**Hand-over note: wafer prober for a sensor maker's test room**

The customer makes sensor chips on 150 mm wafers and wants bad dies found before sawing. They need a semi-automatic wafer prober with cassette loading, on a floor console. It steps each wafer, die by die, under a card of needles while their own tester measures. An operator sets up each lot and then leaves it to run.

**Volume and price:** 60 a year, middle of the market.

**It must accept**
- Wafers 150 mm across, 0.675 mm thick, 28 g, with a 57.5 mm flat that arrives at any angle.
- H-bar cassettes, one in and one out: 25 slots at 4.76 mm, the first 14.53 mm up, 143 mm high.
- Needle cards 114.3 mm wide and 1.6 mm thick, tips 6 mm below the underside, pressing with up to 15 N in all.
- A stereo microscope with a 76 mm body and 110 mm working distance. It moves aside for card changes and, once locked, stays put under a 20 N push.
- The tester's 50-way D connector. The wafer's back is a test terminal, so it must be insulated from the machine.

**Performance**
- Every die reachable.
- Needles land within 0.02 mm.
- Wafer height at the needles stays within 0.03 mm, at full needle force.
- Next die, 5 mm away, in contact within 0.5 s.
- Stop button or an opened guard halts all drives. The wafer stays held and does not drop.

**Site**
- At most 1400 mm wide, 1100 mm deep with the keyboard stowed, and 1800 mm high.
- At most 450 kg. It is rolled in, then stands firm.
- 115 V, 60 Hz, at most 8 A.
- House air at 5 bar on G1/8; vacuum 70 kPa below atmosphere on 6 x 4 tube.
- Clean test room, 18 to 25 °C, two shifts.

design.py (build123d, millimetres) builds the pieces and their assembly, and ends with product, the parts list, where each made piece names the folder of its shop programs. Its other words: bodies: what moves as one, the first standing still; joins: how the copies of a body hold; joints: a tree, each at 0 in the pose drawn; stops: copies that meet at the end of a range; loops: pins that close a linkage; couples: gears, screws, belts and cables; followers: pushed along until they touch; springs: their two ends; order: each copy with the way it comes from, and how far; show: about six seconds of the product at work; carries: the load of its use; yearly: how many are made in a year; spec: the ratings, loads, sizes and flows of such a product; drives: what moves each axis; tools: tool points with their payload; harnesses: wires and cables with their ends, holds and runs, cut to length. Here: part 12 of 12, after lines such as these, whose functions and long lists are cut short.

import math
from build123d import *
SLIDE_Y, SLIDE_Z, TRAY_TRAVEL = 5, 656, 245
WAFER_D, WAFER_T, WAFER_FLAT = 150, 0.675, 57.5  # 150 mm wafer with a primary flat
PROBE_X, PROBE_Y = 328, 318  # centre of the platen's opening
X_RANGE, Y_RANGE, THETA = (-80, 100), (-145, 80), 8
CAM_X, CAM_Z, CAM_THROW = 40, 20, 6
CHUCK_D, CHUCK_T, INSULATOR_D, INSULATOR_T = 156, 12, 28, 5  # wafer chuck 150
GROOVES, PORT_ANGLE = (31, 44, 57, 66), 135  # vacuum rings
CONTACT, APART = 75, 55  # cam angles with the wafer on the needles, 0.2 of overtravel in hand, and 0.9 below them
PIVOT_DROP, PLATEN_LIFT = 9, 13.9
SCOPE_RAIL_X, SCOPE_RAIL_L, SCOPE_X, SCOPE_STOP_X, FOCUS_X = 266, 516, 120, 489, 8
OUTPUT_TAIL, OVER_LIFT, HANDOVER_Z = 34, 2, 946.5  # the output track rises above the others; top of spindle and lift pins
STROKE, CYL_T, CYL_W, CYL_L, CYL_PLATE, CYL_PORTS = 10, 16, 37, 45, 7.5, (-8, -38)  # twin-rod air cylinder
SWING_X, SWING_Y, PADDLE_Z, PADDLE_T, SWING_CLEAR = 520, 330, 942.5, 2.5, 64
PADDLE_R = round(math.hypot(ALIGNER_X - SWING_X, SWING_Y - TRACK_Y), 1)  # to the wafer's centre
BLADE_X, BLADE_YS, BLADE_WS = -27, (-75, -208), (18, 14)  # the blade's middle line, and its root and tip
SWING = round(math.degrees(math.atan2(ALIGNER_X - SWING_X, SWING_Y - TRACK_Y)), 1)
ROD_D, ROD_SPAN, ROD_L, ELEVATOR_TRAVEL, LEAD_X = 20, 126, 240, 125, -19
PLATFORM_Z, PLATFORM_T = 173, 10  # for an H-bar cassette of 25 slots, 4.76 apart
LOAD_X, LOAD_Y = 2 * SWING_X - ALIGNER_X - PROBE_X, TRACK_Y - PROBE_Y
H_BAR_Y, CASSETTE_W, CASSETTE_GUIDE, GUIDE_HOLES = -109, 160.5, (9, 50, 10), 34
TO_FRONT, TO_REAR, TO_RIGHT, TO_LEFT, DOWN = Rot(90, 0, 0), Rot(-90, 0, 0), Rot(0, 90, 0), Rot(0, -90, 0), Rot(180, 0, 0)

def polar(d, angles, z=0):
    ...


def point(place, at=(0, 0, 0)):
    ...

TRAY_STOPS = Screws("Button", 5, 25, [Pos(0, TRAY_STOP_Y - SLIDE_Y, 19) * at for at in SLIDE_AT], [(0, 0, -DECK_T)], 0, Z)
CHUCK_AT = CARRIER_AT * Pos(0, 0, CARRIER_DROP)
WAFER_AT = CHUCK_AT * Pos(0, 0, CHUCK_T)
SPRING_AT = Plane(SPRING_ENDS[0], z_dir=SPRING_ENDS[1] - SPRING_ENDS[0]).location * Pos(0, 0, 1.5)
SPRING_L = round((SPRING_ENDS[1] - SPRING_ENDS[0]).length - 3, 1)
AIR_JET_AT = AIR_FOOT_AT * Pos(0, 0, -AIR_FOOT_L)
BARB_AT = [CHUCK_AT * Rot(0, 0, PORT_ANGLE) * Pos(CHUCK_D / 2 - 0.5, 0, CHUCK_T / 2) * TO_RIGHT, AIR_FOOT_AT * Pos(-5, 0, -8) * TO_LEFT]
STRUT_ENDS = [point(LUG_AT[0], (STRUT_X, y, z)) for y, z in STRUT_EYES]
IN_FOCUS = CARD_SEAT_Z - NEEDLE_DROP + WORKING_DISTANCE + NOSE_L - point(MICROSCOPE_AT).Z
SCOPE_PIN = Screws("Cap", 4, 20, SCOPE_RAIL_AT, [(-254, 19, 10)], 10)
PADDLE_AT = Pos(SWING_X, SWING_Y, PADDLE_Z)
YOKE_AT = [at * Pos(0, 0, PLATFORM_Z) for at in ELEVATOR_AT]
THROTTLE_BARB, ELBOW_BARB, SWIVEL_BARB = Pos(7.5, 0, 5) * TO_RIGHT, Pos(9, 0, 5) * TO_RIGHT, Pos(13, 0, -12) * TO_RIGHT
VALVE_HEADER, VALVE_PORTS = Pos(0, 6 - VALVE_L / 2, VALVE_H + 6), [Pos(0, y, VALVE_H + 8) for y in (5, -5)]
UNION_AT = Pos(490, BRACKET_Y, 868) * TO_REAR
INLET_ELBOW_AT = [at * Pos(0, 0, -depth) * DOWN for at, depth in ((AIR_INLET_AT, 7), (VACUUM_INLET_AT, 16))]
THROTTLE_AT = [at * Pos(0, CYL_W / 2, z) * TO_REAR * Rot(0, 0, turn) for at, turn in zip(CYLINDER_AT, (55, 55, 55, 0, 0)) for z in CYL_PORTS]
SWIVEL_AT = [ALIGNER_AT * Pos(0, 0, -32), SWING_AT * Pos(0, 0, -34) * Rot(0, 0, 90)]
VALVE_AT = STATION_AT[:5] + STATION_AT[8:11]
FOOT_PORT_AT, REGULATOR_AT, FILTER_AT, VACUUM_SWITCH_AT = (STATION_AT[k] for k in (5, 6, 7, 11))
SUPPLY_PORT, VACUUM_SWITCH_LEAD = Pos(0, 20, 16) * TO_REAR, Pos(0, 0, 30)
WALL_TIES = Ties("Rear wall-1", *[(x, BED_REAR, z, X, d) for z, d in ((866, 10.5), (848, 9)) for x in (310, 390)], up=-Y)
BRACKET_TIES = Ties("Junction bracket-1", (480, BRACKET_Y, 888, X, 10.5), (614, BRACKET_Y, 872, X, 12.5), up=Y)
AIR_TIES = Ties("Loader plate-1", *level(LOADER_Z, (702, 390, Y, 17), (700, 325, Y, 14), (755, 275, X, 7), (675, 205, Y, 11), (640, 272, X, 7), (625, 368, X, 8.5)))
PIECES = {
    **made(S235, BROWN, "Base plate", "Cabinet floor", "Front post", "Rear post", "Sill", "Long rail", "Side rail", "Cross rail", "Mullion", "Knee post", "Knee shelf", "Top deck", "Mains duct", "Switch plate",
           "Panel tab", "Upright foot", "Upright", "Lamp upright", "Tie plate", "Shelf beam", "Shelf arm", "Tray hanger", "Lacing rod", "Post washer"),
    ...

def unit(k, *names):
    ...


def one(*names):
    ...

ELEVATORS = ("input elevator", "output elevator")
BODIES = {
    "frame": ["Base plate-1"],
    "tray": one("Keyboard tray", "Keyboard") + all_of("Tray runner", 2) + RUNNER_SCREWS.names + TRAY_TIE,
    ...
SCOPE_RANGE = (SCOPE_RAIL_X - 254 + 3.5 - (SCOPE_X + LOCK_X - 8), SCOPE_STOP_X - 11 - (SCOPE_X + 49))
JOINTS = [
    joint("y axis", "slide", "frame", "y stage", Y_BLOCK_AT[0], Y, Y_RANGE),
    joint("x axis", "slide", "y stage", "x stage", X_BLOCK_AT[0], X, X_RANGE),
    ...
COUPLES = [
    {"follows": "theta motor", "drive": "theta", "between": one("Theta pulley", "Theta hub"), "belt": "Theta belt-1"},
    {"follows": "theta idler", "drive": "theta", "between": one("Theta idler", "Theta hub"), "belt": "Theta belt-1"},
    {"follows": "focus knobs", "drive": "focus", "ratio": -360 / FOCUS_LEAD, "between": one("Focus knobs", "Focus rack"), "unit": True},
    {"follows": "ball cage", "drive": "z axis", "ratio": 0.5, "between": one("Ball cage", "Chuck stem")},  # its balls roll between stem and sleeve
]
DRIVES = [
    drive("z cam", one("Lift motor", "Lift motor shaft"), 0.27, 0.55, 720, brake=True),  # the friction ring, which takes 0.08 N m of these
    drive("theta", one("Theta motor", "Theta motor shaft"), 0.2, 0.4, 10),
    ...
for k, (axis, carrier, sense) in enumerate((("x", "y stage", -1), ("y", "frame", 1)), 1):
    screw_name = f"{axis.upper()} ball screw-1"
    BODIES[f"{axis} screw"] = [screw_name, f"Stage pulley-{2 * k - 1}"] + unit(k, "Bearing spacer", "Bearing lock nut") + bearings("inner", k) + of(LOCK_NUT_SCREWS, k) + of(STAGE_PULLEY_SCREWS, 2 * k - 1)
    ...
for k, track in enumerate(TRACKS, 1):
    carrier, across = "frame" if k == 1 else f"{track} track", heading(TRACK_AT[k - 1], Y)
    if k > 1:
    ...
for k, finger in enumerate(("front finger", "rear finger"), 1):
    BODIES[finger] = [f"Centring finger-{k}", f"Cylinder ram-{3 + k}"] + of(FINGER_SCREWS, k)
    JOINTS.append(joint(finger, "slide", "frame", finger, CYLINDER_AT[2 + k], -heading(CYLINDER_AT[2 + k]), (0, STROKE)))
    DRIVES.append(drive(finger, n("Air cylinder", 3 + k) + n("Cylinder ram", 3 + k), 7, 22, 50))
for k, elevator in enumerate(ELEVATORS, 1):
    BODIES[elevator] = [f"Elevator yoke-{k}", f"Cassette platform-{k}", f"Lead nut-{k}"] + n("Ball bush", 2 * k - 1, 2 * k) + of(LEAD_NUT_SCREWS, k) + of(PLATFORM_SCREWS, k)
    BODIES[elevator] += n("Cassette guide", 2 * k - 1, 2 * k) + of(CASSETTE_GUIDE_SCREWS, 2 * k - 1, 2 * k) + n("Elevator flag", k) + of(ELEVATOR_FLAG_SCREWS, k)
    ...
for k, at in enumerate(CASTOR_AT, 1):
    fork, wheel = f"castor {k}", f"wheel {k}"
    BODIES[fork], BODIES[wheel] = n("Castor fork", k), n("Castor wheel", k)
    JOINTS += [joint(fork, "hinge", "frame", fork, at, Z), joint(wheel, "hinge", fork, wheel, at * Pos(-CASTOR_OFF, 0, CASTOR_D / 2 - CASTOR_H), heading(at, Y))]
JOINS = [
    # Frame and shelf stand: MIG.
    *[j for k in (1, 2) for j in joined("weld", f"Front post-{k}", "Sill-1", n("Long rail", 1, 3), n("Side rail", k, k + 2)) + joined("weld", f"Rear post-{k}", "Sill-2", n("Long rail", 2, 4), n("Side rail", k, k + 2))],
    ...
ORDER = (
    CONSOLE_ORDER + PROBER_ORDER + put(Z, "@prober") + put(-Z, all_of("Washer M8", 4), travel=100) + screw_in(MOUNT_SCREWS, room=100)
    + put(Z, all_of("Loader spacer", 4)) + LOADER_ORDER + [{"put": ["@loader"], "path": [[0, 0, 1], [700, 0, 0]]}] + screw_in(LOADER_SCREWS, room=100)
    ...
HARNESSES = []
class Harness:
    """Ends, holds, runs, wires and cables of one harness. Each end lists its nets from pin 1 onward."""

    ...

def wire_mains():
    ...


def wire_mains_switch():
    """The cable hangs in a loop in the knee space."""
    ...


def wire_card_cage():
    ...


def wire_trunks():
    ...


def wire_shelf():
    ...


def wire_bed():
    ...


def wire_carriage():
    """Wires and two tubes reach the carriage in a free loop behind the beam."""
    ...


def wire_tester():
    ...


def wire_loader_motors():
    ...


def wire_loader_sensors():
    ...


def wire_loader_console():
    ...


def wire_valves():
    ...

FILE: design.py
def lay_hoses():
    loom = Harness("Supply hoses", "@loader")
    loom.hose("air", "Inlet elbow-1", INLET_ELBOW_AT[0] * ELBOW_BARB, "Regulator-1", REGULATOR_AT * SUPPLY_PORT, 6)
    loom.hose("vacuum", "Inlet elbow-2", INLET_ELBOW_AT[1] * ELBOW_BARB, "Vacuum filter-1", FILTER_AT * SUPPLY_PORT, 6)
    loom.hose("chuck", "Tube union-1", UNION_AT * Pos(12, -5.5, 5) * TO_RIGHT, "Vacuum valve-3", VALVE_AT[7] * VALVE_PORTS[0])
    loom.hose("foot", "Tube union-1", UNION_AT * Pos(12, 5.5, 5) * TO_RIGHT, "Push-in fitting-1", FOOT_PORT_AT * Pos(0, 0, 16))
    loom.run("air from", 64, WALL_TIES[0], 83, WALL_TIES[1], 100, BRACKET_TIES[0], 140, BRACKET_TIES[1], 190, (658, 605, 850), (645, 570, 805), "air")
    loom.run("vacuum from", 190, WALL_TIES[0])
    loom.run("chuck from", 115, BRACKET_TIES[1])
    loom.run("foot from", 115, BRACKET_TIES[1])
    loom.run(BRACKET_TIES[1], 165, (655, 628, 850), (645, 595, 805), "vacuum")
    loom.run(BRACKET_TIES[1], 130, (680, 642, 860), "chuck")
    loom.run(BRACKET_TIES[1], 205, (685, 590, 870), "foot")

    loom, ties = Harness("Loader hoses", "@transfer arm"), AIR_TIES
    loom.run(ties[0], 67, ties[1], 85, ties[2])
    loom.run(ties[1], 130, ties[3])
    loom.run(ties[1], 95, ties[4])
    loom.run(ties[0], 95, ties[5])
    # For each port: the last tie, and the free lengths at the valve and at the port
    ports = ((3, 170, 120), (3, 155, 95), (2, 225, 125), (2, 205, 95), (5, 205, 130), (5, 210, 105), (3, 230, 200), (3, 230, 185), (4, 262, 185), (4, 230, 190), (5, 310, 185), (3, 342, 140))
    users = [(f"Air valve-{k // 2 + 1}", VALVE_AT[k // 2] * VALVE_PORTS[k % 2], f"Throttle elbow-{k + 1}", at * THROTTLE_BARB) for k, at in enumerate(THROTTLE_AT)]
    users += [(f"Vacuum valve-{k + 1}", VALVE_AT[5 + k] * VALVE_PORTS[0], swivel, SWIVEL_AT[1 - k] * SWIVEL_BARB) for k, swivel in enumerate(one("Swing swivel", "Spindle swivel"))]
    for user, (tie, first, last) in zip(users, ports):
        loom.hose(user[2], *user)
        start = point(user[1])
        loom.run(f"{user[2]} from", first, start + (0, -22, 28 + (start.Y - 460) / 5), (start.X, 440, 815), (702, 415, 775), ties[0])
        loom.run(ties[tie], last, user[2])


for lay in (wire_mains, wire_mains_switch, wire_card_cage, wire_trunks, wire_shelf, wire_bed, wire_carriage, wire_tester, wire_loader_motors, wire_loader_sensors, wire_loader_console, wire_valves, lay_hoses):
    lay()

# ================================================================ The machine

# Supplies and loads
#   115 V 60 Hz, 6.2 A, from the inlet's 8 A fuse through the 8 A breaker and the rocker: computer 1.3 A, monitor 0.7 A, motor supply 3.2 A, logic supply 1 A.
#   24 V 13 A, through the contactor and a 6 A breaker pole for each driver board: X and Y 2.8 A each, Z 1 A, theta 0.2 A, three tracks and the flat finder
#     0.67 A each, swing and two elevators 1.3 A each.
#   Stop loop, 24 V 0.35 A: stop button, cover and platen interlocks in series, then the start button beside the contactor's own holding contact.
#   24 V 4 A: fan 3 W, scanner 0.5 W, ring light 3 W, light tower 5 W, valves 11 W. Each board makes its own 5 V for logic, sensors, readout and lamps.
#   Air 4 bar: air foot and five cylinders.  Vacuum 70 kPa: chuck, spindle, paddle.
# Drives and inputs, and the harnesses that reach them
#   X and Y motors                                Driver board-1, M1 and M2   Prober trunk, Bed loom
#   Lift and theta motors                         Driver board-1, M3 and M4   Prober trunk, Carriage loom
#   Three track motors, spindle motor             Driver board-2, M1 to M4    Loader trunk, Loader motors
#   Swing motor, two elevator motors              Driver board-3, M1 to M3    Loader trunk, Loader motors
#   Start, stop, cover and platen interlocks      Junction board, stop loop   Prober trunk, Bed loom
#   Contactor coil, fan                           Control board               Low voltage
#   Four stage limits, buttons, readout, scanner  Junction board              Bed loom
#   Theta and lift sensors                        Junction board              Carriage loom
#   Chuck's measuring lead, coaxial               BNC jack, to the tester     Carriage loom
#   Option switches, edge sensor, inker 7 W       Junction board              Option box
#   Ring light                                    Junction board              Option box, Ring light lead
#   Wafer, cassette and home sensors              Loader board                Loader sensors
#   Eight valves, air, vacuum switches            Loader board                Valves
#   Console, status panel, light tower            Loader board                Loader console, Status lead, Tower lead, Shelf leads

product = {
    "name": "Semi-automatic wafer prober",
    "yearly": 60,
    "pieces": PIECES,
    "bodies": BODIES,
    "joins": JOINS,
    "joints": JOINTS,
    "couples": COUPLES,
    "followers": [{"joint": "z axis", "between": one("Tappet", "Roller outer ring"), "toward": -1}],
    "springs": [{"copy": "Chuck spring-1", "from": ["x stage", point(SPRING_AT)], "to": ["chuck", point(SPRING_AT, (0, 0, SPRING_L))]}],
    "loops": [{"between": ["strut rod", "platen"], "at": STRUT_ENDS[1], "axis": [1, 0, 0]}],
    "stops": [
        *[{"joint": "theta", "at": end, "between": one("Theta hub", "Theta stop pin")} for end in (-THETA, THETA)],
        {"joint": "platen", "at": 0, "between": one("Height dial", "Rest post")},
        {"joint": "platen", "at": PLATEN_LIFT, "between": one("Platen lug", "Column cap")},
        {"joint": "height dial", "at": 360, "between": one("Dial clip", "Platen")},
        {"joint": "scope lock", "at": 360, "between": one("Lock clip", "Lock bar")},
        {"joint": "scope slide", "at": SCOPE_RANGE[0], "between": ["Lock bar-1"] + SCOPE_PIN.names},
        {"joint": "scope slide", "at": SCOPE_RANGE[1], "between": one("Scope bumper", "Scope stop")},
        {"joint": "tray", "at": TRAY_TRAVEL, "between": ["Keyboard tray-1"] + TRAY_STOPS.names[:1]},
        *[{"joint": elevator, "at": -ELEVATOR_TRAVEL, "between": unit(2 * k, "Ball bush", "Stop sleeve")} for k, elevator in enumerate(ELEVATORS, 1)],
        {"joint": "front cover", "at": 0, "between": ["Cheek-2", "Prober bed-1"]},
        {"joint": "console lid", "at": 0, "between": one("Console lid", "Lid rest")},
        {"joint": "console lid", "at": 180, "between": one("Console lid", "Lid block")},
    ],
    "drives": DRIVES,
    "harnesses": HARNESSES,
    "tools": [
        {"on": "Chuck-1", "at": point(WAFER_AT), "payload_kg": 2},  # wafer and the needles' force
        {"on": "Paddle-1", "at": point(PADDLE_AT, (BLADE_X, -PADDLE_R, PADDLE_T)), "payload_kg": 0.03},
        *[{"on": f"Cassette platform-{k}", "at": point(at, (0, H_BAR_Y, PLATFORM_T)), "payload_kg": 1.2} for k, at in enumerate(YOKE_AT, 1)],  # a full cassette
    ],
    "carries": [{"on": ["Top shelf-1"], "newtons": 300}, {"on": ["Platen-1"], "newtons": 100}, {"on": ["Focus slide-1"], "newtons": 20}],
    "order": ORDER,
    "show": [
        {"move": {"wafer": HANDOVER_Z - point(WAFER_AT).Z + CAM_THROW, "input elevator": -70, "input belts": 720, "aligner belts": 720, "scope lock": 360, "console lid": 180}, "seconds": 1},
        {"move": {"z cam": -90, "aligner lift": -STROKE}, "seconds": 0.3},
        {"move": {"front finger": STROKE, "rear finger": STROKE, "x axis": LOAD_X, "y axis": LOAD_Y}, "seconds": 1},
        {"move": {"front finger": 0, "rear finger": 0, "flat finder": 180}, "seconds": 0.4},
        {"move": {"transfer swing": SWING}, "seconds": 0.4},
        {"move": {"transfer lift": STROKE}, "seconds": 0.2},
        {"move": {"transfer swing": -SWING, "scope slide": PROBE_X - SCOPE_X - FOCUS_X}, "seconds": 0.8},
        {"move": {"transfer swing": 0, "x axis": -60, "y axis": 0, "theta": 4, "focus": IN_FOCUS}, "seconds": 1.2},
        {"move": {"z cam": APART, "wafer": 0, "transfer lift": 0}, "seconds": 0.3},
        *[{"move": move, "seconds": 0.3} for x in (-30, 0) for move in ({"z cam": CONTACT}, {"z cam": APART}, {"x axis": x})],
        {"move": {"y axis": 60, "output lift": STROKE, "output belts": 720, "output elevator": -70}, "seconds": 1},
    ],
    "spec": {
        "grams": 396000,
        "size": [1270, None, 1651],
        "wafer": WAFER_D,
        "vacuum": one("Chuck", "Paddle", "Aligner spindle", "Manifold"),
        "mbar": 300,
        "volts": 115,
        "watts": 710,
        "bar": 4,
        "range_c": [18, 25],
        "mates": [["Chuck-1", "wafer chuck 150", point(WAFER_AT), [0, 0, 1]], ["Air inlet-1", "G1/8"]],
        "flows": [
            {"of": "air", "bar": 4, "in": point(REGULATOR_AT, (0, 0, -7)), "out": point(FOOT_PORT_AT, (0, 0, -7)), "bore": 2},
            {"of": "air", "bar": 4, "in": point(BARB_AT[1], (0, 0, -6)), "out": point(AIR_JET_AT, (0, 0, 8)), "bore": 2},
            {"of": "air", "bar": -0.7, "in": point(CHUCK_AT, polar(2 * GROOVES[0], [PORT_ANGLE], CHUCK_T / 2)[0]), "out": point(BARB_AT[0], (0, 0, -6)), "bore": 2},
        ],
    },
}
